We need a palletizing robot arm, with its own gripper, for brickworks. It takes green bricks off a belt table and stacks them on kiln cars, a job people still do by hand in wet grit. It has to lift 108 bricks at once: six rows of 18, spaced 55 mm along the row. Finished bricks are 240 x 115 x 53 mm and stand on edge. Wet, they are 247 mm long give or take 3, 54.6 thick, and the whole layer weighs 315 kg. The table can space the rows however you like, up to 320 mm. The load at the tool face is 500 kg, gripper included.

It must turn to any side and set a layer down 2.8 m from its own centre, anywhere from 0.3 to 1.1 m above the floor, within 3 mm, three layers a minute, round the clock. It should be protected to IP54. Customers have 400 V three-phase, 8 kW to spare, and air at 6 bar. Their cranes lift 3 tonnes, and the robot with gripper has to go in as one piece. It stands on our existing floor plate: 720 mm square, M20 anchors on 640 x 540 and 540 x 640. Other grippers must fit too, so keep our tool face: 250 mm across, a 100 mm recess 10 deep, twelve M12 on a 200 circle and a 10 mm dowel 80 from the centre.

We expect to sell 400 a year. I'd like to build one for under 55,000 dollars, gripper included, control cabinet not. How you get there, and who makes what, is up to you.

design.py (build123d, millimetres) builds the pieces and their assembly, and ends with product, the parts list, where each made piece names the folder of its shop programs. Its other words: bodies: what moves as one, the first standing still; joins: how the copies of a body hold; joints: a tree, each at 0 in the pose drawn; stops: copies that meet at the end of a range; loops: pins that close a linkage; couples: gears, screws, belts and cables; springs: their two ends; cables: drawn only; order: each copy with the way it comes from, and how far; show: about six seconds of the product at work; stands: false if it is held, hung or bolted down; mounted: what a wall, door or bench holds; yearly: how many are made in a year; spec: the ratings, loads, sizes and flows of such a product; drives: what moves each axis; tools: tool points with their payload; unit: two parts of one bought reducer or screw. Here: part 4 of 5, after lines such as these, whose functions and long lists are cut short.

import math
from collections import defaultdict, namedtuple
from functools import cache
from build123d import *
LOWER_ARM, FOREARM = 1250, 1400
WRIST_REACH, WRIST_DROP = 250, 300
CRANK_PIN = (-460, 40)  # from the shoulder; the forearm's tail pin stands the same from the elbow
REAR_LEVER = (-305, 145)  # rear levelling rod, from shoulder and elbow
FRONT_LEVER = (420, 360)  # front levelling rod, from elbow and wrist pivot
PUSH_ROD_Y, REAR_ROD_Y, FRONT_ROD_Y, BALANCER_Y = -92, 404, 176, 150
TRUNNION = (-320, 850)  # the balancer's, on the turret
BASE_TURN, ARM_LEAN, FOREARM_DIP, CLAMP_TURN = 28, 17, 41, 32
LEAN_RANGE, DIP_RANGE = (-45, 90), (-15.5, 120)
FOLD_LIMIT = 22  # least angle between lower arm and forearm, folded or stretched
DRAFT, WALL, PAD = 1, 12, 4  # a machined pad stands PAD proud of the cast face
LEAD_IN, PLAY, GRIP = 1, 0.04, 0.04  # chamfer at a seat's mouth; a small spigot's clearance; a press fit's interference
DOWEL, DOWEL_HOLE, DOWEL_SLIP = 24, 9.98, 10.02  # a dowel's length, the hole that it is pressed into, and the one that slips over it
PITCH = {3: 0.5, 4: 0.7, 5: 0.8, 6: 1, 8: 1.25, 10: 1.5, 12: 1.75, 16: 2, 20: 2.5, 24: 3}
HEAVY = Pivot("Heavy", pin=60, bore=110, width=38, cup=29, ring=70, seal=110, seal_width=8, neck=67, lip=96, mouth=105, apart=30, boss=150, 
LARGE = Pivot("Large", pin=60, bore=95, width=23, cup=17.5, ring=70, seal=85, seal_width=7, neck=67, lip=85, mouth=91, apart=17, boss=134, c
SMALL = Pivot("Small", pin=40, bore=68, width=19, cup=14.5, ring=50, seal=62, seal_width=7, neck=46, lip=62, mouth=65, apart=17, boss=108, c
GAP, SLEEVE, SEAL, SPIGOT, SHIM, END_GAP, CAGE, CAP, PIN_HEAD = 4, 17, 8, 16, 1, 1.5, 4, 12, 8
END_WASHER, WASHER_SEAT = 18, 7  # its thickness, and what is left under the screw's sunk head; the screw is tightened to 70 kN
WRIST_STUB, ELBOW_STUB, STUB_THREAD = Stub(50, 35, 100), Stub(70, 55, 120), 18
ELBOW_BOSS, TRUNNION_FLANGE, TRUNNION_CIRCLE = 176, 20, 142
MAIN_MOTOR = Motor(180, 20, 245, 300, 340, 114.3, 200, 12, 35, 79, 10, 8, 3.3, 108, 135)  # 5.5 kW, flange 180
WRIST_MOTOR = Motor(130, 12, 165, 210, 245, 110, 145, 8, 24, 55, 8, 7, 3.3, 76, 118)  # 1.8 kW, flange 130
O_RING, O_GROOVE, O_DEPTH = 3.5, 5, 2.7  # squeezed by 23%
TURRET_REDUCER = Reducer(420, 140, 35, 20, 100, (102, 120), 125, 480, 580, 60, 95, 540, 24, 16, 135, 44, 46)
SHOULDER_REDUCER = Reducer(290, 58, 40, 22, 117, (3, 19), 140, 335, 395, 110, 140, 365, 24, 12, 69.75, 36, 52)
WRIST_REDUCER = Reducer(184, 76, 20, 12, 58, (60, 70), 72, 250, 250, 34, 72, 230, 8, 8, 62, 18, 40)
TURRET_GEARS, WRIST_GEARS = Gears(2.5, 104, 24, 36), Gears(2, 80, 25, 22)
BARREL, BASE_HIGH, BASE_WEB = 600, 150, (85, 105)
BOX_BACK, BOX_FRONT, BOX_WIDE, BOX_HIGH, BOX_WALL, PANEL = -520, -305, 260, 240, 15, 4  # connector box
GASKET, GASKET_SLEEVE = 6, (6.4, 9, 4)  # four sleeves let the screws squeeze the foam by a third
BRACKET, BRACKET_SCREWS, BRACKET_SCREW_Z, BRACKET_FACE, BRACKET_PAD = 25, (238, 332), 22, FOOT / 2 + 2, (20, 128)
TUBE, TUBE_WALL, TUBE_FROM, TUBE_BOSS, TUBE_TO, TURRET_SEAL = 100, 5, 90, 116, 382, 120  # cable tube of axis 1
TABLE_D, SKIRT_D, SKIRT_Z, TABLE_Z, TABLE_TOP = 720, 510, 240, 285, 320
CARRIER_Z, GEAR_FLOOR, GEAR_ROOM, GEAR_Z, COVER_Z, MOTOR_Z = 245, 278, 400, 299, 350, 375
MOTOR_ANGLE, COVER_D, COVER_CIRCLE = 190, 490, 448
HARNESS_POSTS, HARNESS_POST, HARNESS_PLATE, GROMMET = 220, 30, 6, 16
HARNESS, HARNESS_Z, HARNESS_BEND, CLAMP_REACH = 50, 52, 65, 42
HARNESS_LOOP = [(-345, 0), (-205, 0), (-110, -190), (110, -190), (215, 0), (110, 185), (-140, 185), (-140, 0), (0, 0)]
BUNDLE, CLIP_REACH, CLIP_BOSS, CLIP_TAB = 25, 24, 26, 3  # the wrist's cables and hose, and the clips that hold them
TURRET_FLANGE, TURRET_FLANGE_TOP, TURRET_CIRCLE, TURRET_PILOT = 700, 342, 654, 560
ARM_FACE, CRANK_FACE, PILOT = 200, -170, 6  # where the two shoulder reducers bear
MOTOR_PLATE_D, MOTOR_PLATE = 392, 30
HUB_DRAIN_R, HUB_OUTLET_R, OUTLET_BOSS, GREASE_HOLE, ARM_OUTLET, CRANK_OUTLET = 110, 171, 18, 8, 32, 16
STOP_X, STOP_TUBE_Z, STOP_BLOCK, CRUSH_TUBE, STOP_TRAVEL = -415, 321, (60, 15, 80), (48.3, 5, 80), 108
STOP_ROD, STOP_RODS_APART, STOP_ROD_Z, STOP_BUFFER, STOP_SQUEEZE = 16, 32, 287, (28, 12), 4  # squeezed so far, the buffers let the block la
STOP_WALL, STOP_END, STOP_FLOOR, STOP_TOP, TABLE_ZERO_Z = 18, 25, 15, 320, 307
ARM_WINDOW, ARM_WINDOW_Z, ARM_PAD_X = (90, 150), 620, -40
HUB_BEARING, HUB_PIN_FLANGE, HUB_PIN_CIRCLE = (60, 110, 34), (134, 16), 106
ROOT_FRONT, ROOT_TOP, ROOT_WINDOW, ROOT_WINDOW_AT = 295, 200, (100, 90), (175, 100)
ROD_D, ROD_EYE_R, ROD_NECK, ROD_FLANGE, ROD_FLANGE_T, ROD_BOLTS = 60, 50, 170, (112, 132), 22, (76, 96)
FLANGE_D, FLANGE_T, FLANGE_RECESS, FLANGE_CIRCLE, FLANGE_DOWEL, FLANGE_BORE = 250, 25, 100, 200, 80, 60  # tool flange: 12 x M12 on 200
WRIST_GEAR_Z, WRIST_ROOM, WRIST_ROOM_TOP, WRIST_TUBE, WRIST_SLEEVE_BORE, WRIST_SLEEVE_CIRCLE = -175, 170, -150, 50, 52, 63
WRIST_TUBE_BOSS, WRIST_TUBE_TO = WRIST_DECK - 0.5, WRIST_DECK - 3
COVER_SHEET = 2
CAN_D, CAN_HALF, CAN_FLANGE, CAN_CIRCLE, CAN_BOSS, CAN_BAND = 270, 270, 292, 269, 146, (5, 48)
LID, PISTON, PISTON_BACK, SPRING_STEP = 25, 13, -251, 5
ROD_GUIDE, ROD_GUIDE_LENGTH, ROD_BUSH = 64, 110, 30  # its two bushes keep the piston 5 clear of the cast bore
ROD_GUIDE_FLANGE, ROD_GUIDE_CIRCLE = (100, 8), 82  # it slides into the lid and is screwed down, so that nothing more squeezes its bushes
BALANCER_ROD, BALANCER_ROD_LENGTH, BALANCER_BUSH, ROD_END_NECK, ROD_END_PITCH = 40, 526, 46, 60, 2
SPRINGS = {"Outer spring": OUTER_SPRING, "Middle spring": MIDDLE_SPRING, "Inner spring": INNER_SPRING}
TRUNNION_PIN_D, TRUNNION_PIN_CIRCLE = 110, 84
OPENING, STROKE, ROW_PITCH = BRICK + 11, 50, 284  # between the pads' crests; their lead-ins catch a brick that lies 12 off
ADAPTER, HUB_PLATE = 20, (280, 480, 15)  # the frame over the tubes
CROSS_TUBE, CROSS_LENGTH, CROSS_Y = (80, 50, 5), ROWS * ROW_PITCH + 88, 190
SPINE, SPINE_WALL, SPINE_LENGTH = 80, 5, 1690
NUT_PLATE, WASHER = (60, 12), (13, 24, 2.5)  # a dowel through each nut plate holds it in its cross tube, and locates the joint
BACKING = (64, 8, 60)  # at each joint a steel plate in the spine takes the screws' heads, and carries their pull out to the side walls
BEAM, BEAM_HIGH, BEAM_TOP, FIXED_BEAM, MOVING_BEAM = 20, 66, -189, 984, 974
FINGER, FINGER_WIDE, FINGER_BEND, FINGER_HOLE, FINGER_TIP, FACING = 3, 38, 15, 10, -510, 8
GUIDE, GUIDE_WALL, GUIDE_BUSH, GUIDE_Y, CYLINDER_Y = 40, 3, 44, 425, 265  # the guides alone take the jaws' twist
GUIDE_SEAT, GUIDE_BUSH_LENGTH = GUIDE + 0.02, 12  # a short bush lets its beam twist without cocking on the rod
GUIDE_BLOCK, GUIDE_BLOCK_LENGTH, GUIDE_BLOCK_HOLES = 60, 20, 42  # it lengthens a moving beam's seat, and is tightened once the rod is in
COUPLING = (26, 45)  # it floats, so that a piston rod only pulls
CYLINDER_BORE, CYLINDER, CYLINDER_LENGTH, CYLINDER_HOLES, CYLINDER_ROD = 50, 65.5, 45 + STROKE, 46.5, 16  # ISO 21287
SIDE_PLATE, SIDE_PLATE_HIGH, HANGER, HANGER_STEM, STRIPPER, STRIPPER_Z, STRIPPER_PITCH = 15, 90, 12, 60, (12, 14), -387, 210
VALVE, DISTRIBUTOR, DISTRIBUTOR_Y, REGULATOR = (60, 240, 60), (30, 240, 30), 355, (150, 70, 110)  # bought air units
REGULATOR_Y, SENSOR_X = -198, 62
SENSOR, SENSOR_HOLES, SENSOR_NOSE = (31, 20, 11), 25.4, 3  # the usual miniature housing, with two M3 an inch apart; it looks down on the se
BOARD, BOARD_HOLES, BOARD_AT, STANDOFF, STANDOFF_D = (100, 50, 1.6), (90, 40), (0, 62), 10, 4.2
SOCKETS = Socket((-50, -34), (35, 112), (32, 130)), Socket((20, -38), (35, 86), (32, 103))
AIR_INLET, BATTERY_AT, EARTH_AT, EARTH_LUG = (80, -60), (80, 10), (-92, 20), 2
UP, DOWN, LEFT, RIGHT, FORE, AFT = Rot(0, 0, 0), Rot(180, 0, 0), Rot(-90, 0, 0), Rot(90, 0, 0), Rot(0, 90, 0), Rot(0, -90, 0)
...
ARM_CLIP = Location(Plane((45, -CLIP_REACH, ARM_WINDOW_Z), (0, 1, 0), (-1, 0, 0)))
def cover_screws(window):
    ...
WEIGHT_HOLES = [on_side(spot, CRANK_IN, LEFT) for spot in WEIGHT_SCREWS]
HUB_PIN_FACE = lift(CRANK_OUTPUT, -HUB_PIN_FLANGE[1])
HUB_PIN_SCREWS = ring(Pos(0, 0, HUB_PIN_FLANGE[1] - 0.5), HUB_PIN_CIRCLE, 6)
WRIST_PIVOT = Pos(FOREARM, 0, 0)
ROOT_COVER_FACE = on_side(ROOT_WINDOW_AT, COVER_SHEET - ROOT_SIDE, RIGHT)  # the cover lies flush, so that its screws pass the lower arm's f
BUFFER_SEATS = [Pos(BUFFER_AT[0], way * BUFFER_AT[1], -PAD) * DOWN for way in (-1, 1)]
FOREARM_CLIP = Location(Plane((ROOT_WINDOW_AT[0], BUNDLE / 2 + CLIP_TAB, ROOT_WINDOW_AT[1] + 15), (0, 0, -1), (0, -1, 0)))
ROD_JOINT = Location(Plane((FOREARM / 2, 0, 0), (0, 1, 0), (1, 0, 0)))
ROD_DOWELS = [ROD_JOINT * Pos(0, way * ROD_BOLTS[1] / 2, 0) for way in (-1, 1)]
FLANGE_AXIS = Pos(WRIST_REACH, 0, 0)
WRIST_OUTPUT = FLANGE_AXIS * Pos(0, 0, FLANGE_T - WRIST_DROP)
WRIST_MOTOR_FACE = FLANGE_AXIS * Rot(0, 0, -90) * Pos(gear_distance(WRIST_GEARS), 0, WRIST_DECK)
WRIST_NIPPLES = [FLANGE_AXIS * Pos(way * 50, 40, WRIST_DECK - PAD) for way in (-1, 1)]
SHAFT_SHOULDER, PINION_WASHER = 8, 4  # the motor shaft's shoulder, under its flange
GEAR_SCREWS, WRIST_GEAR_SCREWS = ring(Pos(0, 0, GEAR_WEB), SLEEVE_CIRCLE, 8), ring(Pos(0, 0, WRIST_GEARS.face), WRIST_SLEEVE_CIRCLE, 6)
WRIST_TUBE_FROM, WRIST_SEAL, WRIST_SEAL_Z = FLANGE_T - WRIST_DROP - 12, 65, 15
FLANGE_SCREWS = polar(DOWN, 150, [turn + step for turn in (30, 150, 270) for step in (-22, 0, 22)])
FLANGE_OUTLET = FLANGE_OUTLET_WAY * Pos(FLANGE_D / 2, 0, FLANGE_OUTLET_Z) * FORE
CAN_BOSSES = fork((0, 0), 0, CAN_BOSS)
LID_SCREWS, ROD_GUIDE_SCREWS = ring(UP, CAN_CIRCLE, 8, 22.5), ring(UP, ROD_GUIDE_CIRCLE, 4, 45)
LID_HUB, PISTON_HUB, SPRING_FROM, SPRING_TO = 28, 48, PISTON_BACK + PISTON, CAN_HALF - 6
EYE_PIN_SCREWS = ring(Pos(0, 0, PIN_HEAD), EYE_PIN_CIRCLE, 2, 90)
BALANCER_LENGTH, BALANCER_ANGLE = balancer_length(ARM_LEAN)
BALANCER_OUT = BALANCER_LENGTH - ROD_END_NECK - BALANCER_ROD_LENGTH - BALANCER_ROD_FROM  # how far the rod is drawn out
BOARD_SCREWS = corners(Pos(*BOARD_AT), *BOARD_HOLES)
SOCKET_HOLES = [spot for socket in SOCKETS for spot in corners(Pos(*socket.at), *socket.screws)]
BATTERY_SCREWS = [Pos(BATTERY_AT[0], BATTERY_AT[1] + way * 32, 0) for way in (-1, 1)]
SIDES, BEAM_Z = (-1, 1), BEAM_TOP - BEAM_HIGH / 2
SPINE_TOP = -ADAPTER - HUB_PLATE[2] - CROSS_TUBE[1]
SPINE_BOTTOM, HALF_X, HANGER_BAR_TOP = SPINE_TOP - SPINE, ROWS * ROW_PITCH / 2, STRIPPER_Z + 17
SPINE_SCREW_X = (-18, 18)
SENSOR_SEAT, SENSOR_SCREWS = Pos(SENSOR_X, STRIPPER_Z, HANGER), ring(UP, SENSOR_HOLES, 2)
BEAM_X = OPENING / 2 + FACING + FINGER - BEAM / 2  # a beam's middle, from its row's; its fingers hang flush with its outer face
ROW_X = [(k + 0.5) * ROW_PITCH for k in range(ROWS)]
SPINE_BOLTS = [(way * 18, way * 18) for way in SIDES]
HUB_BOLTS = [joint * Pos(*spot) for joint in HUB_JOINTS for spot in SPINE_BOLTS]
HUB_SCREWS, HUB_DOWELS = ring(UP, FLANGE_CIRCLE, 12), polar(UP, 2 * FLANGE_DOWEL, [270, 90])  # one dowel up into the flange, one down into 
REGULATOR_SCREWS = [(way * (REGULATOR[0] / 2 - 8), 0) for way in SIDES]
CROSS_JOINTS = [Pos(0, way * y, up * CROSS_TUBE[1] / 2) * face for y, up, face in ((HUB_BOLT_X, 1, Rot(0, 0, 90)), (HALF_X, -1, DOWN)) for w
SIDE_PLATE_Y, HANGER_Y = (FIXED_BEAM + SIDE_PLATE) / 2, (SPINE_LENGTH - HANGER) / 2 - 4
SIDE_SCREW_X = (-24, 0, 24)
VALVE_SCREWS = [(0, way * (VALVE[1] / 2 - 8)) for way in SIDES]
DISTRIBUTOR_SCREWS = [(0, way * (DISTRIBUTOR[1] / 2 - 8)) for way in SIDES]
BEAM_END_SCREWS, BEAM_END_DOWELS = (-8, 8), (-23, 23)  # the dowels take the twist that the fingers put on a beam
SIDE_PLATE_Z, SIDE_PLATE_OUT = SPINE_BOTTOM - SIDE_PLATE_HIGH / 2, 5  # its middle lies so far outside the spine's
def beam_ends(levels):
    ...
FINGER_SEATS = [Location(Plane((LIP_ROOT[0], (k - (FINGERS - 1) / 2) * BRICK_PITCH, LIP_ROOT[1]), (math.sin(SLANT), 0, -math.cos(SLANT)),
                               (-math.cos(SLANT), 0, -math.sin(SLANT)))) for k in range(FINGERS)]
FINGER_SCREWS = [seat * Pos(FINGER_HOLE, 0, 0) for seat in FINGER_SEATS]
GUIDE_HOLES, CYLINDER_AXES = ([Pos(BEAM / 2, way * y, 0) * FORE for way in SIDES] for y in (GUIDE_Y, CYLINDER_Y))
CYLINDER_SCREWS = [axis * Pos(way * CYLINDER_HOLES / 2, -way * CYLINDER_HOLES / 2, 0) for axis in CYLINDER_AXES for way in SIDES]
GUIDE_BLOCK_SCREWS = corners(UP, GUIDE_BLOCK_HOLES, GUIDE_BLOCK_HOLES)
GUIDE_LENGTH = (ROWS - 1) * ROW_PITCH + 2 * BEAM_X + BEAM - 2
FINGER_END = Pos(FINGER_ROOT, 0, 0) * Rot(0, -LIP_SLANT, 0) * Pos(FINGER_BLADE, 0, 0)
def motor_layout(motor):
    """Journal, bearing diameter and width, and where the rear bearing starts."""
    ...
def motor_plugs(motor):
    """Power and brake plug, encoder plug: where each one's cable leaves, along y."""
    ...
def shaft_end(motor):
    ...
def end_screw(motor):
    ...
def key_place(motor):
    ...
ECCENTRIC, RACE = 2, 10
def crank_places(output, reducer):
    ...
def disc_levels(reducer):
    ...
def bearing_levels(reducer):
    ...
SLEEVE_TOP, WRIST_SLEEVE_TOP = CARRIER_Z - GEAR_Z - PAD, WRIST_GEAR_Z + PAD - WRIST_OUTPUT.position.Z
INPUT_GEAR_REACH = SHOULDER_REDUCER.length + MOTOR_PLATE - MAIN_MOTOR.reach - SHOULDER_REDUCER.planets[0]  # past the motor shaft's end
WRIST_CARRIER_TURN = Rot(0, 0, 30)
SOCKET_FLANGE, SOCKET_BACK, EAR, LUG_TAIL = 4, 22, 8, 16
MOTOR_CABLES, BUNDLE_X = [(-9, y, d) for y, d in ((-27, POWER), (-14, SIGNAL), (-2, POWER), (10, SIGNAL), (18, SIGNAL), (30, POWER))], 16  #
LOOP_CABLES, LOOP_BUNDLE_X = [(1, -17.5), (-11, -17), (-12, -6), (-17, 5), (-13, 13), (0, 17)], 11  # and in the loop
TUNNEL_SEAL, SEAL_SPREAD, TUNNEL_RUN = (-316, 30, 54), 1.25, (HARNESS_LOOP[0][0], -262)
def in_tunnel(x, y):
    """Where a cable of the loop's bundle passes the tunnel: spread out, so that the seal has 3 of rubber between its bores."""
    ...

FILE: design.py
def make_harness_clip(bundle, reach):
    """DIN 3016, lined with rubber; the bundle runs along y."""
    r = bundle / 2 + CLIP_TAB
    with BuildPart() as clip:
        with BuildSketch(Plane.XZ):
            with Locations((-10, 0)):
                Rectangle(reach + 10, CLIP_TAB, align=Align.MIN)
            with Locations((reach, r)):
                Circle(r - 0.2)
                Circle(bundle / 2, mode=Mode.SUBTRACT)
        extrude(amount=10, both=True)
        machine([through([Pos(0, 0, CLIP_TAB)], 6, CLIP_TAB)])
    return clip.part


def block_with_ears(size, screws, screw, ear=EAR):
    """A bought block that is screwed down by its two low ends."""
    wide, long, high = size
    with BuildPart() as block:
        Box(wide, long, ear, align=ON_FLOOR)
        Box(*((wide, long - 32) if long > wide else (wide - 32, long)), high, align=ON_FLOOR)
        fillet(block.edges().group_by(Axis.Z)[-1], 3)
        machine([through([Pos(x, y, ear) for x, y in screws], screw, ear)])
    return block.part


def make_battery():
    return block_with_ears((30, 76, 28), [(0, -32), (0, 32)], 3, 3)


VALVE_PORTS = [(x, way * (VALVE[1] / 2 - 30), VALVE[2] + 12) for way in SIDES for x in (-14, 14)]
DISTRIBUTOR_PORTS = [(0, (k - 2.5) * 32, DISTRIBUTOR[2] + 12) for k in range(6)]


VALVE_PLUG = VALVE[0] / 2 + 12  # how far its M12 plugs and its inlet stand from its middle
VALVE_PLUGS = [Pos(way * VALVE_PLUG, y, VALVE[2] / 2) * (FORE if way > 0 else AFT) for way, ys in ((-1, (-88, -60, -25, 25, 60, 88)), (1, (-60, -20, 20, 60)))
               for y in ys]


def with_ports(block, ports):
    with BuildPart() as unit:
        add(block)
        with Locations(*ports):
            Cylinder(7, 14, align=HANGING)
    return unit.part


def make_valve():
    return with_ports(block_with_ears(VALVE, VALVE_SCREWS, 5), [*(Pos(port) for port in VALVE_PORTS), *VALVE_PLUGS])


def make_distributor():
    return with_ports(block_with_ears(DISTRIBUTOR, DISTRIBUTOR_SCREWS, 5), DISTRIBUTOR_PORTS)


def make_regulator():
    with BuildPart() as regulator:
        add(block_with_ears((*REGULATOR[:2], REGULATOR[2] - 35), REGULATOR_SCREWS, 5))
        with Locations((-28, 0, 0), (28, 0, 0)):
            Cylinder(24, REGULATOR[2], align=ON_FLOOR)
    return regulator.part


def make_height_sensor():
    """It lies on its side, and looks along -y."""
    with BuildPart() as sensor:
        with Locations((0, SENSOR[1] / 2 - SENSOR_NOSE)):
            Box(*SENSOR, align=ON_FLOOR)
        fillet(sensor.edges().filter_by(Axis.Z), 1)
        machine([through(lifted(SENSOR_SCREWS, SENSOR[2]), 3, SENSOR[2])])
    return sensor.part


CYLINDER_PORTS = (8, CYLINDER_LENGTH - 8)
CYLINDER_SPAN = 2 * BEAM_X - BEAM - COUPLING[1]  # from the fixed beam to the coupling, with the jaws open
COUPLING_CUTS, COUPLING_STUD = [Cut("thread", [Pos(0, 0, COUPLING[1])], 10, 16)], 12
CYLINDER_CUTS, CYLINDER_ROD_CUTS = [Cut("thread", corners(DOWN, CYLINDER_HOLES, CYLINDER_HOLES), 8, 16)], [Cut("thread", [Pos(0, 0, CYLINDER_SPAN)], 10, 16)]
PISTON_FROM = STROKE + 17


def make_cylinder():
    """Its foot stands on z = 0, and its ports point along x."""
    with BuildPart() as cylinder:
        Box(CYLINDER, CYLINDER, CYLINDER_LENGTH, align=ON_FLOOR)
        fillet(cylinder.edges().filter_by(Axis.Z), 6)
        with Locations(*(Pos(CYLINDER / 2 + 10, 0, z) * FORE for z in CYLINDER_PORTS)):
            Cylinder(6, 10, align=HANGING)
        revolve(section([(0, PISTON_FROM - STROKE), (CYLINDER_BORE / 2, PISTON_FROM - STROKE), (CYLINDER_BORE / 2, PISTON_FROM + 12),
                         (CYLINDER_ROD / 2, PISTON_FROM + 12), (CYLINDER_ROD / 2, CYLINDER_LENGTH), (0, CYLINDER_LENGTH)]), Axis.Z, mode=Mode.SUBTRACT)
        machine(CYLINDER_CUTS)
    return cylinder.part


def make_cylinder_rod():
    r, piston = CYLINDER_ROD / 2 - PLAY, CYLINDER_BORE / 2 - PLAY
    return turned([(0, PISTON_FROM), (piston, PISTON_FROM), (piston, PISTON_FROM + 12), (r, PISTON_FROM + 12), (r, CYLINDER_SPAN), (0, CYLINDER_SPAN)],
                  CYLINDER_ROD_CUTS)


def make_coupling():
    r, long = COUPLING[0] / 2, COUPLING[1]
    return turned([(0, -COUPLING_STUD), (5, -COUPLING_STUD), (5, 0), (8.5, 0), (8.5, 8), (r, 8, 1), (r, long, 1), (0, long)], COUPLING_CUTS)


# ================================================================ where the links stand
ROBOT = Rot(0, 0, 180)
AT_BASE = ROBOT * Rot(0, 0, BASE_TURN)
AT_SHOULDER = ROBOT * SHOULDER
AT_ARM, AT_CRANK = AT_SHOULDER * Rot(0, ARM_LEAN, 0), AT_SHOULDER * Rot(0, FOREARM_DIP, 0)
AT_PLATE = AT_ARM * ELBOW * Rot(0, -ARM_LEAN, 0)
AT_FOREARM = AT_PLATE * Rot(0, FOREARM_DIP, 0)
AT_WRIST = AT_FOREARM * WRIST_PIVOT * Rot(0, -FOREARM_DIP, 0)
AT_PUSH_ROD = AT_CRANK * on_side(CRANK_PIN, PUSH_ROD_Y, Rot(0, ARM_LEAN - FOREARM_DIP, 0))
AT_REAR_ROD = AT_SHOULDER * on_side(REAR_LEVER, REAR_ROD_Y, Rot(0, ARM_LEAN - 90, 0))
AT_FRONT_ROD = AT_PLATE * on_side(FRONT_LEVER, FRONT_ROD_Y, Rot(0, FOREARM_DIP, 0))
AT_BALANCER = ROBOT * on_side(TRUNNION, BALANCER_Y, Rot(0, BALANCER_ANGLE, 0))
AT_CLAMP = AT_WRIST * FLANGE_AXIS * Pos(0, 0, -WRIST_DROP) * Rot(0, 0, CLAMP_TURN)
AT_PANEL = AT_BASE * PANEL_FACE * Pos(0, 0, GASKET_SLEEVE[2])
HALVES = {"front jaws": AT_CLAMP, "rear jaws": AT_CLAMP * Rot(0, 0, 180)}

# ================================================================ assembly, in its order
# Cap screws are of class 12.9, black or coated with zinc flake. All screws go in with threadlocker, which also seals the tapped holes that pass a wall.
places, bodies, joins, order, standard, known = defaultdict(list), defaultdict(list), [], [], {}, {}
open_groups = [order]


def way_of(place):
    return [round(v, 6) for v in place.z_axis.direction]


def spot_of(place):
    return [round(v, 3) for v in place.position]


def copies(name, body, spots):
    """Notes where copies of a piece stand, and gives their names."""
    names = []
    for spot in spots if isinstance(spots, list) else [spots]:
        places[name].append(spot)
        names.append(f"{name}-{len(places[name])}")
    bodies[body] += names
    return names


def step(names, way=None, travel=0):
    open_groups[-1].append({"put": names} | ({"from": way_of(way), "travel": travel} if way else {}))
    return names


def put(name, body, spots, travel=0, way=None):
    """Puts copies in; they come along their own z unless another way is named."""
    first = spots[0] if isinstance(spots, list) else spots
    return step(copies(name, body, spots), travel and (way or first), travel)


def feed_in(name, body, spots, *moves):
    """Puts copies in by several straight moves, each a way and a travel, counted from their place outward."""
    open_groups[-1].append({"put": copies(name, body, spots), "path": [[round(travel * share, 2) for share in way_of(way)] for way, travel in moves]})


def screws(d, length, body, spots, kind="Screw", deep=0):
    """deep: how far inside a tube they sit."""
    name = f"{kind} M{d}x{length}"
    standard[name] = {"Screw": "ISO4762", "Button screw": "ISO7380", "Set screw": "ISO4026"}[kind] + f" M{d}x{length}"
    return put(name, body, spots, length + deep + 5)


def frame_screws(length, spots):
    """M12 screws on aluminium have washers, and are tightened to 35 kN only."""
    put("Washer", "clamp", spots, 10)
    screws(12, length, "clamp", lifted(spots, WASHER[2]))


def join(first, second, how):
    joins.extend([name, second[0], how] for name in first)


def begin(group):
    """What follows is built aside, until it is put in as one."""
    open_groups.append([])
    known[len(open_groups)] = group


def end(way, travel):
    group, steps = known[len(open_groups)], open_groups.pop()
    open_groups[-1].append({"group": group, "steps": steps})
    step([f"@{group}"], way, travel)


def fit_reducer(size, reducer, case_at, carrier_at, sun_at, fixed, moving, fast, way=None, travel=0):
    """All parts of a bought reducer, in one step; without a place, its sun comes later on the motor. Gives its sun and its carrier."""
    sun, carrier = copies(f"{size} sun", fast, sun_at or []), copies(f"{size} carrier", moving, carrier_at)
    step([*copies(f"{size} case", fixed, case_at), *carrier, *sun,
          *copies(f"{size} disc", moving, [carrier_at * Pos(side * ECCENTRIC, 0, z) for side, z in zip(SIDES, disc_levels(reducer))]),
          *copies(f"{size} crankshaft", moving, crank_places(carrier_at, reducer)),
          *copies(f"{size} bearing", fixed, [lift(case_at, z) for z in bearing_levels(reducer)])], way, travel)
    return sun + carrier


def fit_o_ring(name, body, face):
    put(f"{name} O-ring", body, lift(face, O_RING / 2 - O_DEPTH), 10)


def fit_clip(body, seat, name="Harness clip"):
    put(name, body, seat, 20)
    screws(6, 12, body, lift(seat, CLIP_TAB))


def fit_earth(seat):
    put("Earth lug", "base", seat, 10)
    screws(4, 6, "base", lift(seat, EARTH_LUG), "Button screw")


def fit_motor(size, motor, face, body, rotor, shaft_turn, gear, washer=None):
    """A motor with its O-ring, key, gear and screws. Gives its stator and rotor, and the gear."""
    shaft, (_, _, _, rear) = face * Rot(0, 0, shaft_turn), motor_layout(motor)
    fit_o_ring(size, body, face)
    begin(f"{rotor} unit")
    pair = [*copies(f"{size} stator", body, face), *copies(f"{size} rotor", rotor, shaft)]
    step([*pair, *copies(f"{size} bearing", body, [lift(face, 6), lift(face, rear)]), *copies(f"{size} brake", body, lift(face, motor.body)),
          *copies(f"{size} encoder", body, lift(face, motor.brake))])
    put(f"{size} key", rotor, shaft * key_place(motor), 20, shaft * FORE)
    nose = lift(shaft * shaft_end(motor), 1)
    wheel = put(gear, rotor, nose * DOWN, motor.reach, nose)
    if washer:
        put(washer, rotor, nose, 10)
        screws(end_screw(motor), 20, rotor, lift(nose, PINION_WASHER))
    else:
        screws(end_screw(motor), 100, rotor, lift(nose, INPUT_GEAR_REACH - 8))
    end(face, motor.reach + (30 if washer else INPUT_GEAR_REACH + 10))
    screws(motor.screw, 40 if motor.screw == 12 else 25, body, motor_screws(lift(face, motor.flange), motor))
    return pair, wheel


def fit_bearing(pivot, at, inner, housing, way, travel):
    step([*copies(f"{pivot.size} bearing cone", inner, at), *copies(f"{pivot.size} bearing cup", housing, at)], way, travel)


def seal_place(seat, pivot):
    """Its lip points away from the bearings: dust stays out, and old grease lifts it and leaves."""
    return lift(seat, SEAL_AT + pivot.seal_width) * DOWN


def fit_bearings(seat, pivot, rows, inner, housing, holder, screw=30, capped=True):
    """What goes into a pivot from the cap's side: seal, spacers, shims, bearings, end washer and cap.

    inner is the pin's body, housing the other; holder is the copy that they sit in.
    """
    size, reach = "Small" if pivot is SMALL else "Large", stack(pivot, rows) + SPIGOT + 10
    if pivot is not HEAVY:
        join(put(f"{size} seal", housing, seal_place(seat, pivot), reach, seat), holder, "press")
        if rows > 1:
            put(f"{size} sleeve", inner, seat, reach)
            fit_bearing(pivot, lift(seat, SLEEVE), inner, housing, seat, reach)
            put(f"{size} cup spacer", housing, lift(seat, SLEEVE + pivot.width), reach)
    if rows > 1:
        put(f"{pivot.size} spacer", inner, lift(seat, SLEEVE + pivot.width), reach)
    put("Small shim" if pivot is SMALL else "Shim", inner, lift(seat, stack(pivot, rows) - pivot.width - SHIM), reach)
    fit_bearing(pivot, lift(seat, stack(pivot, rows)) * DOWN, inner, housing, seat, reach)
    put(f"{size} washer", inner, lift(seat, stack(pivot, rows)), 30)
    screws(12, screw, inner, lift(seat, stack(pivot, rows) + WASHER_SEAT))
    if capped:
        face = cap_face(seat, pivot, rows)
        put(f"{pivot.size} cap", housing, face, 30)
        screws(pivot.screw, pivot.screw_length, housing, cap_screws(lift(face, CAP - pivot.screw), pivot))
        put("Pivot nipple", housing, lift(face, CAP), 15)


def fit_stub(name, stub, seat, housing, holder, capped=True):
    join(put(name, "forearm", seat, stub.socket + 60), ["Forearm-1"], "press")
    fit_bearings(seat, LARGE, 1, "forearm", housing, holder, stub.screw, capped)


def fit_rod_pin(seat, rod, housing, holder):
    put("Rod pin", rod, seat, 130, seat * DOWN)
    fit_bearings(seat, SMALL, 2, rod, housing, holder)


def fit_shoulder(output, link_at, link, outlet):
    """Reducer, plate and motor of axis 2 or 3."""
    case_at = AT_SHOULDER * output
    fit_o_ring("Hub", link, link_at * output)
    carrier = fit_reducer("Shoulder reducer", SHOULDER_REDUCER, case_at, link_at * output, None, "turret", link, f"{link} rotor", case_at, 180)
    screws(16, 140, link, carrier_screws(lift(link_at * output, SHOULDER_REDUCER.rear)))
    plate_at = lift(case_at, SHOULDER_REDUCER.length) * Rot(0, 0, 0 if link == "lower arm" else 180)
    begin(f"{link} plate")
    put("Motor plate", "turret", plate_at)
    fit_o_ring("Plate", "turret", plate_at * DOWN)
    end(plate_at, 50)
    screws(12, 70, "turret", case_screws(plate_at, SHOULDER_REDUCER, PLATE_TOP - 13))
    put("Grease nipple", "turret", plate_at * PLATE_NIPPLES[0], 15)
    put("Relief plug", link, link_at * hub_outlet(output, outlet), 15)
    screws(8, 20, "turret", [plate_at * spot for spot in (PLATE_NIPPLES[1], *PLATE_VENT)], "Set screw")
    motor_faces[link] = lift(plate_at, MOTOR_PLATE)
    motors[link], sun = fit_motor("Main motor", MAIN_MOTOR, motor_faces[link], "turret", f"{link} rotor", 0, "Shoulder reducer sun")
    reducers[link] = sun + carrier


def fit_cover(name, body, face, size):
    put(name, body, face, 20)
    screws(6, 16, body, [lift(face * spot, COVER_SHEET) for spot in cover_screws(size)], "Button screw")


def fit_jaw(name, body, beam_at):
    """A beam with its fingers and their facing; the bricks lie toward its -x."""
    beam, seats = put(name, body, beam_at), [beam_at * seat for seat in FINGER_SEATS]
    fingers = put("Finger", body, seats, 20)
    screws(6, 12, body, [lift(beam_at * spot, FINGER) for spot in FINGER_SCREWS])
    pads = put("Finger facing", body, [seat * lift(FINGER_END, FINGER) * Rot(0, 0, 180) * RIGHT for seat in seats], 20, beam_at * AFT)
    for pad, finger in zip(pads, fingers):
        join([pad], [finger], "glue")
    return beam


motors, motor_faces, reducers, cylinders = {}, {}, {}, defaultdict(list)

# ---- base, connector box and axis 1
base = put("Base", "base", AT_BASE)
for u in SIDES:
    for v in SIDES:
        bracket_at = AT_BASE * Location(Plane((u * (BRACKET_FACE + BRACKET / 2) - v * BRACKET / 2, 0, 0), (0, v, 0), (v, 0, 0)))
        put("Fork bracket", "base", bracket_at, 20, AT_BASE * (FORE if u > 0 else AFT))
    screws(20, 55, "base", [lift(AT_BASE * spot, BRACKET) for spot in BRACKET_HOLES if spot.position.X * u > 0])
EARTH_SEATS = [AT_BASE * BASE_EARTH * Rot(0, 0, 90), AT_PANEL * Pos(*EARTH_AT) * DOWN * Rot(0, 0, -90)]
fit_earth(EARTH_SEATS[0])
join(put("Tunnel seal", "base", AT_BASE * Pos(TUNNEL_SEAL[0], 0, 0), 240, AT_PANEL), base, "press")  # in flange sealant, which also closes its slits
put("Gasket sleeve", "base", [AT_BASE * PANEL_FACE * spot for spot in PANEL_SCREWS], 10)
put("Panel gasket", "base", lift(AT_PANEL, -(GASKET + GASKET_SLEEVE[2]) / 2), 10)
begin("panel")
panel, outside, inside = put("Panel", "base", AT_PANEL), lift(AT_PANEL, PANEL), AT_PANEL * DOWN
join(put("Standoff", "base", [outside * spot * DOWN for spot in BOARD_SCREWS], 15, outside), panel, "press")
AT_BOARD = outside * Pos(*BOARD_AT, -STANDOFF) * Rot(0, 180, 0)
put("Backup board", "base", AT_BOARD, 20)
screws(3, 6, "base", corners(lift(AT_BOARD, BOARD[2]), *BOARD_HOLES), "Button screw")
put("Battery", "base", AT_PANEL * Pos(*BATTERY_AT) * DOWN, 20)
screws(3, 6, "base", [lift(AT_PANEL * spot * DOWN, 3) for spot in BATTERY_SCREWS], "Button screw")
for name, socket in zip(("Socket", "Signal socket"), SOCKETS):
    put(name, "base", outside * Pos(*socket.at), 30)
screws(4, 8, "base", [lift(outside * spot, SOCKET_FLANGE) for spot in SOCKET_HOLES], "Button screw")
fit_earth(EARTH_SEATS[1])
put("Air inlet", "base", outside * Pos(*AIR_INLET), 30)
put("Air inlet nut", "base", AT_PANEL * Pos(*AIR_INLET) * DOWN, 25)
end(AT_PANEL, 50)
screws(6, 16, "base", [outside * spot for spot in PANEL_SCREWS], "Button screw")
turret_tube = put("Turret tube", "base", AT_BASE * Pos(0, 0, TUBE_FROM), 80)
join(turret_tube, base, "press")
fit_clip("base", AT_BASE * BASE_CLIP, "Harness clamp")
put("Grease nipple", "base", AT_BASE * BASE_NIPPLE, 15)
fit_o_ring("Base", "base", AT_BASE * Pos(0, 0, BASE_HIGH))
output, drive_at = Pos(0, 0, CARRIER_Z) * DOWN, ROBOT * Rot(0, 0, MOTOR_ANGLE)
wheel_at = drive_at * Rot(0, 0, 180 / TURRET_GEARS.wheel)  # a gap faces the pinion
reducers["turret"] = fit_reducer("Turret reducer", TURRET_REDUCER, AT_BASE * output, drive_at * output, wheel_at * output, "base", "turret",
                                 "turret wheel", UP, 290)
screws(16, 60, "base", case_screws(AT_BASE, TURRET_REDUCER, CARRIER_Z - TURRET_REDUCER.rim_from))
begin("turntable")
put("Turntable", "turret", ROBOT)
fit_o_ring("Table", "turret", output)
fit_o_ring("Cover", "turret", Pos(0, 0, COVER_Z))
end(UP, 160)
screws(16, 60, "turret", [ROBOT * spot for spot in TABLE_SCREWS])
begin("turret wheel")
turret_wheel = put("Turret wheel", "turret wheel", lift(wheel_at, GEAR_Z))
for bearing_at in (Pos(0, 0, COVER_Z - PILOT), Pos(0, 0, GEAR_FLOOR) * DOWN):
    rings = step([*copies("Wheel bearing inner", "turret wheel", bearing_at), *copies("Wheel bearing outer", "turret", bearing_at)], bearing_at, 30)
    join(rings[:1], turret_wheel, "press")
end(UP, 140)
screws(6, 60, "turret wheel", [lift(wheel_at * spot, GEAR_Z) for spot in GEAR_SCREWS])
gear_cover = put("Gear cover", "turret", ROBOT, 60)
screws(10, 40, "turret", [lift(ROBOT * spot, COVER_TOP) for spot in COVER_SCREWS])
join(put("Turret seal", "turret", Pos(0, 0, MOTOR_Z - 1) * DOWN, 30, UP), gear_cover, "press")  # its lip points at the grease
put("Grease nipple", "turret", ROBOT * COVER_NIPPLES[0], 15)
put("Relief plug", "turret", ROBOT * COVER_NIPPLES[1], 15)
put("Harness post", "turret", [lift(ROBOT * spot, COVER_TOP) for spot in POST_SCREWS], 20)
harness_plate = put("Harness plate", "turret", lift(drive_at, COVER_TOP + HARNESS_POST), 20)
screws(6, 45, "turret", [lift(ROBOT * spot, COVER_TOP + HARNESS_POST + HARNESS_PLATE) for spot in POST_SCREWS])
join(put("Grommet", "turret", lift(ROBOT, COVER_TOP + HARNESS_POST + (HARNESS_PLATE - GROMMET) / 2), 25), harness_plate, "press")
motor_faces["turret"] = ROBOT * TURRET_MOTOR_FACE
motors["turret"], turret_pinion = fit_motor("Main motor", MAIN_MOTOR, motor_faces["turret"], "turret", "turret rotor", -90, "Turret pinion",
                                            "Turret pinion washer")
join(put("Dowel", "turret", lift(ROBOT * TURRET_DOWEL, -DOWEL / 2), 20), ["Turntable-1"], "press")
turret = put("Turret", "turret", ROBOT, 420)
screws(16, 50, "turret", [lift(ROBOT * spot, TURRET_FLANGE_TOP) for spot in TURRET_SCREWS])
for spot in UNDER_SCREWS:
    screws(16, 60, "turret", lift(ROBOT * spot, TABLE_Z + SPOT_FACE) * DOWN)
put("Rating plate", "turret", ROBOT * FRONT_PLATE_FACE, 20)
screws(4, 8, "turret", [lift(ROBOT * FRONT_PLATE_FACE * spot, COVER_SHEET) for spot in FRONT_PLATE_SCREWS], "Button screw")
begin("stop slider")

crush_tube = put("Crush tube", "stop block", AT_BASE * on_side((STOP_X, STOP_TUBE_Z), 0, LEFT))
stop_blocks = [name for face in fork((STOP_X, STOP_BLOCK_Z), 0, (CRUSH_TUBE[2] + STOP_BLOCK[1]) / 2)
               for name in put("Stop block", "stop block", AT_BASE * Pos(face.position), 20, AT_BASE * face)]
join(stop_blocks, crush_tube, "weld")
end(UP, 90)
stop_buffers = [name for seat in STOP_ENDS for name in put("Stop buffer", "base", lift(AT_BASE * seat, -STOP_END) * DOWN, 20)]
for k, rod in enumerate(put("Stop rod", "base", [AT_BASE * seat for seat in STOP_ENDS[::2]], STOP_LONG + 10)):
    join(stop_buffers[2 * k:2 * k + 2], [rod], "press")
screws(8, 20, "base", [lift(AT_BASE * spot, STOP_ROD_Z + STOP_ROD / 2 + 20 - STOP_TOP) for spot in STOP_ROD_SCREWS], "Set screw", STOP_ROD)

# ---- lower arm and crank
for seat in STOP_SEATS:
    put("Stop pad", "turret", ROBOT * seat, 25)
lower_arm = put("Lower arm", "lower arm", AT_ARM, 420, UP)
fit_shoulder(ARM_OUTPUT, AT_ARM, "lower arm", ARM_OUTLET)
fit_clip("lower arm", AT_ARM * ARM_CLIP)
fit_cover("Arm cover", "lower arm", AT_ARM * ARM_COVER_FACE, ARM_WINDOW)
hub_bearing_at = AT_ARM * lift(HUB_SEAT, -HUB_BEARING[2])
step([*copies("Hub bearing outer", "lower arm", hub_bearing_at), *copies("Hub bearing inner", "crank", hub_bearing_at)], hub_bearing_at, 50)
join(["Hub bearing outer-1"], lower_arm, "press")
put("Crank", "crank", AT_CRANK, 450, AT_CRANK * AFT)
put("Hub pin", "crank", AT_CRANK * HUB_PIN_FACE, 100)
screws(10, 25, "crank", [lift(AT_CRANK * HUB_PIN_FACE * spot, -10) for spot in HUB_PIN_SCREWS])
fit_shoulder(CRANK_OUTPUT, AT_CRANK, "crank", CRANK_OUTLET)
put("Counterweight", "crank", AT_CRANK, 60, AT_CRANK * RIGHT)
screws(20, 55, "crank", [lift(AT_CRANK * spot, -21) for spot in WEIGHT_HOLES])

# ---- forearm, push rod, elbow plate and rear rod
forearm = put("Forearm", "forearm", AT_FOREARM, 350, AT_ARM)
for seat in BUFFER_SEATS:
    put("Buffer", "forearm", AT_FOREARM * seat, 25)
fit_clip("forearm", AT_FOREARM * FOREARM_CLIP)
fit_cover("Forearm cover", "forearm", AT_FOREARM * ROOT_COVER_FACE, ROOT_WINDOW)
fit_stub("Elbow pin", ELBOW_STUB, AT_ARM * ELBOW * ELBOW_SEATS[0], "lower arm", lower_arm, capped=False)
fit_stub("Elbow pin", ELBOW_STUB, AT_ARM * ELBOW * ELBOW_SEATS[1], "lower arm", lower_arm)
fit_bearing(HEAVY, lift(AT_CRANK * CRANK_SEAT, SLEEVE), "push rod", "crank", AT_CRANK * LEFT, 60)
join(put("Heavy seal", "crank", seal_place(AT_CRANK * CRANK_SEAT, HEAVY), 20, AT_CRANK * LEFT), ["Crank-1"], "press")
put("Large sleeve", "push rod", AT_CRANK * CRANK_SEAT, 25, AT_CRANK * LEFT)
put("Push rod", "push rod", AT_PUSH_ROD, 250, AT_PUSH_ROD * AFT)
put("Crank pin", "push rod", AT_CRANK * CRANK_SEAT, 210, AT_CRANK * LEFT)
fit_bearings(AT_CRANK * CRANK_SEAT, HEAVY, 2, "push rod", "crank", ["Crank-1"])
put("Tail pin", "push rod", AT_PUSH_ROD * Pos(0, 0, LOWER_ARM) * LEFT, 160)
for seat in TAIL_SEATS:
    put("Tail sleeve", "push rod", AT_FOREARM * seat, 70)
    fit_bearings(AT_FOREARM * seat, LARGE, 1, "push rod", "forearm", forearm)
trunnion_at = cap_face(AT_ARM * ELBOW * ELBOW_SEATS[0], LARGE, 1)
put("Plate trunnion", "lower arm", trunnion_at, 30)
screws(12, 30, "lower arm", ring(lift(trunnion_at, TRUNNION_FLANGE - 13), TRUNNION_CIRCLE, 6))
put("Pivot nipple", "lower arm", trunnion_at * TRUNNION_NIPPLE, 15)
elbow_plate = put("Elbow plate", "elbow plate", AT_PLATE, 110, AT_PLATE * LEFT)
fit_bearings(AT_PLATE * PLATE_SEAT, LARGE, 2, "lower arm", "elbow plate", elbow_plate)
put("Rear rod", "rear rod", AT_REAR_ROD, 200)
fit_rod_pin(ROBOT * LUG_SEAT, "rear rod", "turret", turret)
fit_rod_pin(AT_PLATE * PLATE_REAR_SEAT, "rear rod", "elbow plate", elbow_plate)

begin("balancer")
can = put("Balancer can", "balancer", AT_BALANCER)
piston_at, lid_at, eye_at = (lift(AT_BALANCER, by) for by in (PISTON_BACK + BALANCER_OUT, CAN_HALF, BALANCER_LENGTH))
for face in CAN_BOSSES:
    join(put("Trunnion bush", "balancer", AT_BALANCER * face, 30), can, "press")
begin("piston")
put("Balancer piston", "balancer rod", piston_at)
put("Balancer rod", "balancer rod", lift(piston_at, PISTON_HUB - 8), 20)
screws(20, 55, "balancer rod", lift(piston_at, 21) * DOWN)
end(AT_BALANCER, 2 * CAN_HALF)
for name, spring in SPRINGS.items():
    put(name, "balancer", lift(piston_at, PISTON + spring.step), 2 * CAN_HALF + 30)
put("Balancer lid", "balancer", lid_at, 220)  # under a press, against the springs
screws(10, 35, "balancer", [lift(lid_at * spot, LID - 5) for spot in LID_SCREWS])
begin("rod guide")
guide_at, guide_top = lift(lid_at, LID - 5), lift(lid_at, LID - 5 + ROD_GUIDE_FLANGE[1])
guide = put("Rod guide", "balancer", guide_at)
for mouth in (guide_top, lift(guide_top, -ROD_GUIDE_LENGTH) * DOWN):
    join(put("Rod bush", "balancer", lift(mouth, -LEAD_IN - ROD_BUSH), ROD_BUSH + 5), guide, "press")
end(lid_at, 170)
screws(6, 20, "balancer", [guide_top * spot for spot in ROD_GUIDE_SCREWS])
begin("rod end")
step([*copies("Rod end", "balancer rod", eye_at), *copies("Rod end ball", "lower arm", eye_at)])
put("Jam nut", "balancer rod", lift(eye_at, -ROD_END_NECK), 50, eye_at * DOWN)
end(eye_at, 50)
end(UP, 450)
for face in SUPPORT_FACES:
    put("Trunnion pin", "turret", ROBOT * face, 60)
    screws(8, 20, "turret", ring(lift(ROBOT * face, CAP - 8), TRUNNION_PIN_CIRCLE, 4, 45))
put("Eye pin", "lower arm", AT_ARM * EYE_PIN_FACE, 100)
screws(6, 20, "lower arm", [AT_ARM * EYE_PIN_FACE * spot for spot in EYE_PIN_SCREWS])

# ---- wrist, front rod and axis 4
wrist = put("Wrist", "wrist", AT_WRIST, 250, AT_WRIST * FORE)
for seat in WRIST_SEATS:
    fit_stub("Stub pin", WRIST_STUB, AT_WRIST * seat, "wrist", wrist)
begin("front rod")
put("Front rod half", "front rod", AT_FRONT_ROD)
join(put("Dowel", "front rod", [lift(AT_FRONT_ROD * spot, -DOWEL / 2) for spot in ROD_DOWELS], 20), ["Front rod half-1"], "press")
put("Front rod half", "front rod", AT_FRONT_ROD * Pos(FOREARM, 0, 0) * Rot(0, 180, 0), 30, AT_FRONT_ROD * FORE)
screws(12, 60, "front rod", corners(lift(AT_FRONT_ROD * ROD_JOINT, ROD_FLANGE_T), *ROD_BOLTS))
put("Lock nut", "front rod", corners(lift(AT_FRONT_ROD * ROD_JOINT, -ROD_FLANGE_T) * DOWN, *ROD_BOLTS), 25)
end(AT_FRONT_ROD, 200)
fit_rod_pin(AT_PLATE * PLATE_FRONT_SEAT, "front rod", "elbow plate", elbow_plate)
fit_rod_pin(AT_WRIST * WRIST_TOP_SEAT, "front rod", "wrist", wrist)
wrist_tube = put("Wrist tube", "wrist", AT_WRIST * FLANGE_AXIS * Pos(0, 0, WRIST_TUBE_FROM), 90, DOWN)
join(wrist_tube, wrist, "press")
join(put("Edge bush", "wrist", AT_WRIST * FLANGE_AXIS * Pos(0, 0, WRIST_TUBE_BOSS), 15), wrist, "press")
put("Grease nipple", "wrist", [AT_WRIST * spot for spot in WRIST_NIPPLES], 15)
begin("wrist reducer")
output = AT_WRIST * WRIST_OUTPUT
wheel_at = output * Rot(0, 0, -90)  # a tooth faces the pinion
reducers["flange"] = fit_reducer("Wrist reducer", WRIST_REDUCER, output, lift(AT_CLAMP, FLANGE_T) * WRIST_CARRIER_TURN, wheel_at, "wrist", "clamp",
                                 "wrist wheel")
wheel_at = lift(wheel_at, WRIST_SLEEVE_TOP - PAD)
wrist_wheel = put("Wrist wheel", "wrist wheel", wheel_at, 20)
screws(5, 30, "wrist wheel", [wheel_at * spot for spot in WRIST_GEAR_SCREWS])
bearing_at = lift(AT_WRIST * FLANGE_AXIS, WRIST_ROOM_TOP)
step([*copies("Wrist bearing inner", "wrist wheel", bearing_at), *copies("Wrist bearing outer", "wrist", bearing_at)], UP, 20)
join(["Wrist bearing inner-1"], wrist_wheel, "press")
end(DOWN, 160)
screws(8, 50, "wrist", case_screws(output * DOWN, WRIST_REDUCER, -WRIST_REDUCER.rim_from))  # too narrow for O-rings: both its faces get flange sealant
motor_faces["flange"] = AT_WRIST * WRIST_MOTOR_FACE * Rot(0, 0, 180)
motors["flange"], wrist_pinion = fit_motor("Wrist motor", WRIST_MOTOR, motor_faces["flange"], "wrist", "flange rotor", 180, "Wrist pinion",
                                           "Wrist pinion washer")
begin("flange")
flange = put("Tool flange", "clamp", AT_CLAMP)
join(put("Wrist seal", "clamp", lift(AT_CLAMP, WRIST_SEAL_Z), 30), flange, "press")
join(put("Dowel", "clamp", lift(AT_CLAMP * HUB_DOWELS[0], -14), 20, DOWN), flange, "press")
put("Relief plug", "clamp", AT_CLAMP * FLANGE_OUTLET, 15)
end(DOWN, 40)
screws(10, 30, "clamp", [lift(AT_CLAMP * spot, -11) for spot in FLANGE_SCREWS])
join(put("Edge bush", "wrist", AT_WRIST * FLANGE_AXIS * Pos(0, 0, WRIST_TUBE_FROM) * DOWN, 20), wrist_tube, "press")

# ---- clamp
adapter, AT_HUB = put("Adapter", "clamp", AT_CLAMP, 30, DOWN), lift(AT_CLAMP, -ADAPTER)
join(put("Dowel", "clamp", lift(AT_HUB * HUB_DOWELS[1], -DOWEL / 2), 20, DOWN), adapter, "press")
begin("hub")
put("Hub plate", "clamp", AT_HUB)
for way in SIDES:
    begin(f"cross tube {way * CROSS_Y}")
    tube_at = AT_CLAMP * Pos(0, way * CROSS_Y, SPINE_TOP + CROSS_TUBE[1] / 2) * Rot(0, 0, 90)
    tube = put("Cross tube", "clamp", tube_at)
    for joint in CROSS_JOINTS:
        nut_plate = put("Nut plate", "clamp", lift(tube_at * joint, -CROSS_TUBE[2] - NUT_PLATE[1] / 2), CROSS_LENGTH / 2, tube_at * (LEFT if joint.position.Y > 0 else RIGHT))
        join(tube + nut_plate, put("Dowel", "clamp", lift(tube_at * joint, -CROSS_TUBE[2] - NUT_PLATE[1]), 25), "press")
    end(DOWN, 30)
frame_screws(40, [AT_HUB * spot for spot in HUB_BOLTS])
AT_REGULATOR = AT_HUB * Pos(0, REGULATOR_Y, 0)
put("Regulator", "clamp", AT_REGULATOR, 30)
screws(5, 20, "clamp", [AT_REGULATOR * Pos(x, y, EAR) for x, y in REGULATOR_SCREWS])
end(DOWN, 150)
frame_screws(60, [lift(AT_HUB * spot, -HUB_PLATE[2]) * DOWN for spot in HUB_SCREWS])
for jaws, half in HALVES.items():
    middle, inward = half * Pos(HALF_X, 0, 0), half * AFT
    begin(f"{jaws} half")
    put("Spine", "clamp", lift(middle, SPINE_TOP - SPINE / 2))
    plates = []
    for way, spine_end in zip(SIDES, (middle * RIGHT, middle * LEFT)):
        plates.append(put("Side plate", "clamp", middle * Pos(SIDE_PLATE_OUT, way * SIDE_PLATE_Y, SIDE_PLATE_Z) * Rot(0, 0, -90), 30, DOWN))
        backing_at = middle * Pos(0, way * SIDE_PLATE_Y, SPINE_BOTTOM + SPINE_WALL + BACKING[1] / 2)
        put("Side backing", "clamp", backing_at, SPINE_LENGTH / 2 - SIDE_PLATE_Y + BACKING[2], spine_end)
        screws(8, 30, "clamp", [backing_at * Pos(x, 0, BACKING[1] / 2) for x in SIDE_SCREW_X], deep=SPINE)
    for x in ROW_X[::-1]:
        fixed_at, moving_at = half * Pos(x + BEAM_X, 0, BEAM_Z), half * Pos(x - BEAM_X, 0, BEAM_Z) * Rot(0, 0, 180)
        begin(f"{jaws} fixed {x:.0f}")
        beam = fit_jaw("Fixed beam", "clamp", fixed_at)
        join(put("Guide bush", "clamp", [lift(fixed_at * spot, -(BEAM + GUIDE_BUSH_LENGTH) / 2) for spot in GUIDE_HOLES], 20), beam, "press")
        for way, axis in zip(SIDES, CYLINDER_AXES):
            foot = lift(fixed_at * axis, -BEAM) * Rot(0, 180, 0) * Rot(0, 0, 90 * way)  # its ports face the nearer side plate
            cylinders[jaws].append((foot, step([*copies("Cylinder", "clamp", foot), *copies("Cylinder rod", jaws, foot)], foot, 20)))
            put("Coupling", jaws, lift(foot, CYLINDER_SPAN), 20)
        screws(8, 25, "clamp", [lift(fixed_at * spot, -9) for spot in CYLINDER_SCREWS])
        end(inward, x + 200)
        for plate, first in zip(plates, (0, 2)):
            join(put("Dowel", "clamp", [lift(fixed_at * spot, -DOWEL / 2) for spot in beam_ends(BEAM_END_DOWELS)[first:first + 2]], 35), plate, "press")
            screws(8, 30, "clamp", [lift(fixed_at * spot, SIDE_PLATE) for spot in beam_ends(BEAM_END_SCREWS)[first:first + 2]])
        begin(f"{jaws} moving {x:.0f}")
        fit_jaw("Moving beam", jaws, moving_at)
        blocks_at = [lift(moving_at * spot, -BEAM - GUIDE_BLOCK_LENGTH / 2) * DOWN for spot in GUIDE_HOLES]
        put("Guide block", jaws, blocks_at, 20)
        screws(6, 35, jaws, [lift(block_at * spot, GUIDE_BLOCK_LENGTH / 2) for block_at in blocks_at for spot in GUIDE_BLOCK_SCREWS])
        end(inward, x)
        screws(10, 20, jaws, [lift(moving_at * axis, -11) for axis in CYLINDER_AXES], deep=20)
    put("Guide rod", jaws, [middle * Pos(-GUIDE_LENGTH / 2, way * GUIDE_Y, BEAM_Z) * FORE for way in SIDES], GUIDE_LENGTH + 20)
    screws(8, 20, jaws, [half * Pos(x - BEAM_X, way * GUIDE_Y, BEAM_Z + GUIDE / 2 + 20) for x in ROW_X for way in SIDES], "Set screw")
    for name, ys, spots in (("Valve", [0], VALVE_SCREWS), ("Distributor", [-DISTRIBUTOR_Y, DISTRIBUTOR_Y], DISTRIBUTOR_SCREWS)):
        put(name, "clamp", [middle * Pos(0, y, SPINE_TOP) for y in ys], 20)
        screws(5, 16, "clamp", [middle * Pos(u, y + v, SPINE_TOP + EAR) for y in ys for u, v in spots])
    end(DOWN, 100)
    for way, spine_end in zip(SIDES, (middle * RIGHT, middle * LEFT)):
        backing_at = middle * Pos(0, way * CROSS_Y, SPINE_TOP - SPINE_WALL - BACKING[1] / 2)
        feed_in("Top backing", "clamp", backing_at, (DOWN, SPINE / 4), (spine_end, SPINE_LENGTH / 2))  # on a lath, from the spine's open end
        screws(12, 30, "clamp", [backing_at * Pos(x, y, -BACKING[1] / 2) * DOWN for x, y in SPINE_BOLTS], deep=SPINE)
    for spine_end in (middle * Rot(0, 0, 180), middle):
        hanger_at = spine_end * Pos(0, HANGER_Y + HANGER / 2, 0) * RIGHT
        put("Hanger", "clamp", hanger_at, 30, spine_end * LEFT)
        screws(6, 25, "clamp", [spine_end * Pos(x, HANGER_Y, SPINE_BOTTOM + SPINE_WALL) for x in SPINE_SCREW_X], deep=SPINE)
        put("Height sensor", "clamp", hanger_at * SENSOR_SEAT, 20)
        screws(3, 16, "clamp", [lift(hanger_at * SENSOR_SEAT * spot, SENSOR[2]) for spot in SENSOR_SCREWS], "Button screw")
        if spine_end is not middle:
            put("Stripper bar", "clamp", [middle * Pos(k * STRIPPER_PITCH, 0, STRIPPER_Z) for k in (-1, 0, 1)], 150, DOWN)
        screws(6, 25, "clamp", [spine_end * Pos(k * STRIPPER_PITCH, HANGER_Y + HANGER / 2, STRIPPER_Z) * LEFT for k in (-1, 0, 1)])

# ================================================================ joints and drives
def hinge(name, on, moves, place, limits=None, **more):
    return {"name": name, "type": "hinge", "on": on, "moves": moves, "at": spot_of(place), "axis": way_of(place)} | ({"range": limits} if limits else {}) | more


def pin(first, second, place):
    return {"between": [first, second], "at": spot_of(place), "axis": way_of(place)}


def drive(joint, motor_torque, ratio, speed):
    rated, peak = (round(torque * ratio * GEARING_EFFICIENCY) for torque in motor_torque)
    return {"joint": joint, "by": motors[joint], "rated": rated, "peak": peak, "speed": speed, "brake": True}


def threads(cuts):
    return [{"male": False, "d": cut.d, "pitch": PITCH[cut.d], "from": spot_of(spot), "to": spot_of(lift(spot, -cut.depth))} for cut in cuts
            for spot in cut.places]


def stud(d, start, stop, pitch=0):
    return [{"male": True, "d": d, "pitch": pitch or PITCH[d], "from": [0, 0, start], "to": [0, 0, stop]}]


def made(material, finish, *names):
    return {name: {"folder": name.lower().replace(" ", "_"), "material": material, "finish": finish} for name in names}


def bought(what, finish, grams, material="steel", **more):
    return {"bought": what, "finish": finish, "material": material, "grams": grams} | more


def reducer_pieces(size, what, grams, sun_cuts=(), carrier_cuts=(), case="steel"):
    parts = zip(("case", "carrier", "disc", "crankshaft", "bearing", "sun"), grams,
                ({}, {"threads": threads(carrier_cuts)}, {}, {}, {}, {"threads": threads(sun_cuts)}))
    return {f"{size} {part}": bought(what, case if part == "case" else "steel", weight, **more) for part, weight, more in parts}


def motor_pieces(size, motor, what, grams):
    pieces = {f"{size} {part}": bought(what, "steel" if part in ("rotor", "bearing") else "black paint", weight)
              for part, weight in zip(("stator", "rotor", "bearing", "brake", "encoder"), grams)}
    pieces[f"{size} rotor"]["threads"] = threads([Cut("thread", [shaft_end(motor)], end_screw(motor), 22)])
    return pieces | {f"{size} key": bought(f"parallel key DIN 6885 A {motor.key} x {motor.key_height} x {motor.reach - 23}", "steel",
                                           round(motor.key * motor.key_height * (motor.reach - 23) * 0.0075)),
                     f"{size} O-ring": o_ring(motor.o_ring)}


def o_ring(bore):
    return {"bought": f"ORING {bore}x{O_RING}", "material": "rubber NBR", "finish": "black rubber"}


def pivot_pieces(pivot, number, grams):
    what = f"tapered roller bearing {number}, {pivot.pin} x {pivot.bore} x {pivot.width}"
    return {f"{pivot.size} bearing cone": bought(what, "steel", grams[0]), f"{pivot.size} bearing cup": bought(what, "steel", grams[1])}


def shims(pivot, grams):
    return bought(f"pack of shim rings {pivot.pin} x {pivot.neck}, {SHIM} in all, in steps of 0.025", "steel", grams)


def lip_seal(shaft, d, width=SEAL):
    return bought(f"shaft seal {shaft} x {d} x {width}", "black rubber", round(d / 4), "rubber NBR")


GEARING_EFFICIENCY, MAIN_TORQUE, WRIST_TORQUE = 0.85, (35, 102), (11.5, 28.7)
TURRET_GEAR_RATIO, WRIST_GEAR_RATIO = (gears.wheel / gears.pinion for gears in (TURRET_GEARS, WRIST_GEARS))
LEANS, DIPS = [limit - ARM_LEAN for limit in LEAN_RANGE], [limit - FOREARM_DIP for limit in DIP_RANGE]
FOLDS = [way * (90 - FOLD_LIMIT) + ARM_LEAN - FOREARM_DIP for way in SIDES]
PAINT, IRON, ALUMINIUM = "#dde6e0 paint", "ductile iron", "aluminium 6061-T6"
CYLINDER_NAME = f"compact air cylinder ISO 21287, bore {CYLINDER_BORE}, stroke {STROKE}, 6 bar, with lengthened rod and position switch"
CYLINDER_PULL = round(0.6 * math.pi / 4 * (CYLINDER_BORE ** 2 - CYLINDER_ROD ** 2))  # two to a row: at a friction of 0.5, a brick holds 3.6 times its weight

# ================================================================ cables and air
# Rails, all from the cabinet, whose two-channel stop circuit opens the contactors of the drives and of the brakes:
#   400 V three-phase, 10 kVA: four servo drives, 52 A peak on axes 1 to 3 and 20 A on axis 4, through the power socket.
#   24 V 6 A: brakes (1.1 A each on axes 1 to 3, 0.6 A on axis 4), by the brake output of each drive, through the power socket.
#   5 V 1 A: encoders and winding thermistors, by the feedback input of each drive, through the signal socket.
#   24 V 2 A: valves, pressure switch, jaw switches and height sensors, by the cabinet's I/O board, through the signal socket.
#   3.6 V 0.2 mA: the battery keeps the encoders' turn counts, by the backup board, whose lead joins their cables in the signal socket.
# Earth: a lead each from the power socket to the panel and to the base; the motors' own cores earth turret and wrist.
# Axes 1 to 3: a power cable 4 x 4 + 2 x 0.75 mm2 each. Axis 4: 4 x 1.5 + 2 x 0.75. Each encoder: three shielded pairs.
# Power socket: 12 phases, 8 brake wires and earth. Signal socket: 24 encoder cores, 18 for the clamp, and 5 shields.
# Clamp: one 18 x 0.25 cable (4 coils, 4 height sensors, 4 jaw switches, the pressure switch, 24 V, 0 V, 3 spare) to the front valve's base, a jumper on to
# the rear one, and a lead to the nearer base from each sensor. The guide rods tie a half's jaws together: one of its cylinders has the switch for open, and
# another that for gripping, which the piston passes if the jaws close empty.
# Air, 6 bar: inlet, filter and regulator, a valve for each half, four distributors, and two tubes to each cylinder.
# The valves stay where they are without power, and their check valves keep the jaws shut without air.
# Beyond axis 1 the bundle crosses each joint near its axis, and is drawn along its way without its slack
BLACK, BLUE, RED, EARTH = "black rubber", "#3f6fd0 plastic", "#c8406a plastic", "#9fc32c plastic"


def on(body, frame, *spots):
    return [(body, (frame * Pos(*spot)).position) for spot in spots]


def cable(d, finish, turns, bend=5):
    """Straight runs between turns (body, point), each turn rounded to so many diameters or to a radius of its own, as far as its runs allow."""
    radii, turns = [turn[2] if len(turn) > 2 else bend * d for turn in turns[1:]], [turn[:2] for turn in turns]
    ways = [(b - a).normalized() for (_, a), (_, b) in zip(turns, turns[1:])]
    runs = [(b - a).length - 1 for (_, a), (_, b) in zip(turns, turns[1:])]
    wanted = [0, *(radius * math.tan(math.radians(a.get_angle(b)) / 2) + 1 for radius, a, b in zip(radii, ways, ways[1:])), 0]
    share = [min(run / (a + b), 1) if a + b else 1 for run, a, b in zip(runs, wanted, wanted[1:])]
    spots = [(*turns[0], ways[0])]
    for k, (body, point) in enumerate(turns[1:-1], 1):
        back = wanted[k] * min(share[k - 1], share[k])
        spots += [(body, point - ways[k - 1] * back, ways[k - 1]), (body, point + ways[k] * back, ways[k])]
    return {"d": d, "finish": finish, "through": [[body, [round(v, 2) for v in point], [round(v, 4) for v in way]]
                                                  for body, point, way in [*spots, (*turns[-1], ways[-1])]]}

def from_panel(start, low, high):
    """Through the box's tunnel, once round the loop in the base, and up the tube of axis 1. low, high: its place in the loop's bundle and in the grommet."""
    (x, y), loop = low, [Vector(*spot, HARNESS_Z - low[0]) for spot in HARNESS_LOOP]
    lefts = [(b - a).normalized().rotate(Axis.Z, 90) for a, b in zip(loop, loop[1:])]
    bends = [(spot + (a + b) * (y / (1 + a.dot(b))), HARNESS_BEND - y * math.copysign(1, a.cross(b).Z)) for spot, a, b in zip(loop[1:], lefts, lefts[1:])]
    return [*on("base", AT_PANEL, (*start, PANEL - SOCKET_BACK), (*start, -55)), *on("base", AT_BASE, *((at, *in_tunnel(x, y)) for at in TUNNEL_RUN)),
            *((*on("base", AT_BASE, spot)[0], radius) for spot, radius in (*bends, (loop[-1] + (x, y, 0), HARNESS_BEND + x))),
            *on("base", AT_BASE, (x, y, 140)), *on("turret", ROBOT, (*high, 370))]


def to_turret(k, start):
    return from_panel(start, LOOP_CABLES[k], MOTOR_CABLES[k][:2])


def plug(joint, motor, which, lead):
    return on("wrist" if joint == "flange" else "turret", motor_faces[joint] * motor_plugs(motor)[which], (0, 0, lead), (0, 0, 0))


def to_shoulder(joint, which, start, k):
    x, y, d = MOTOR_CABLES[k]
    way, end, level = (1 if joint == "lower arm" else -1), plug(joint, MAIN_MOTOR, which, 0)[1], (555, 620)[which]
    return cable(d, BLACK, [*to_turret(k, start), *on("turret", ROBOT, (x, y, level), (165, y, level), (165, way * 420, level)),
                            ("turret", Vector(end[1].X, end[1].Y, level)), end])
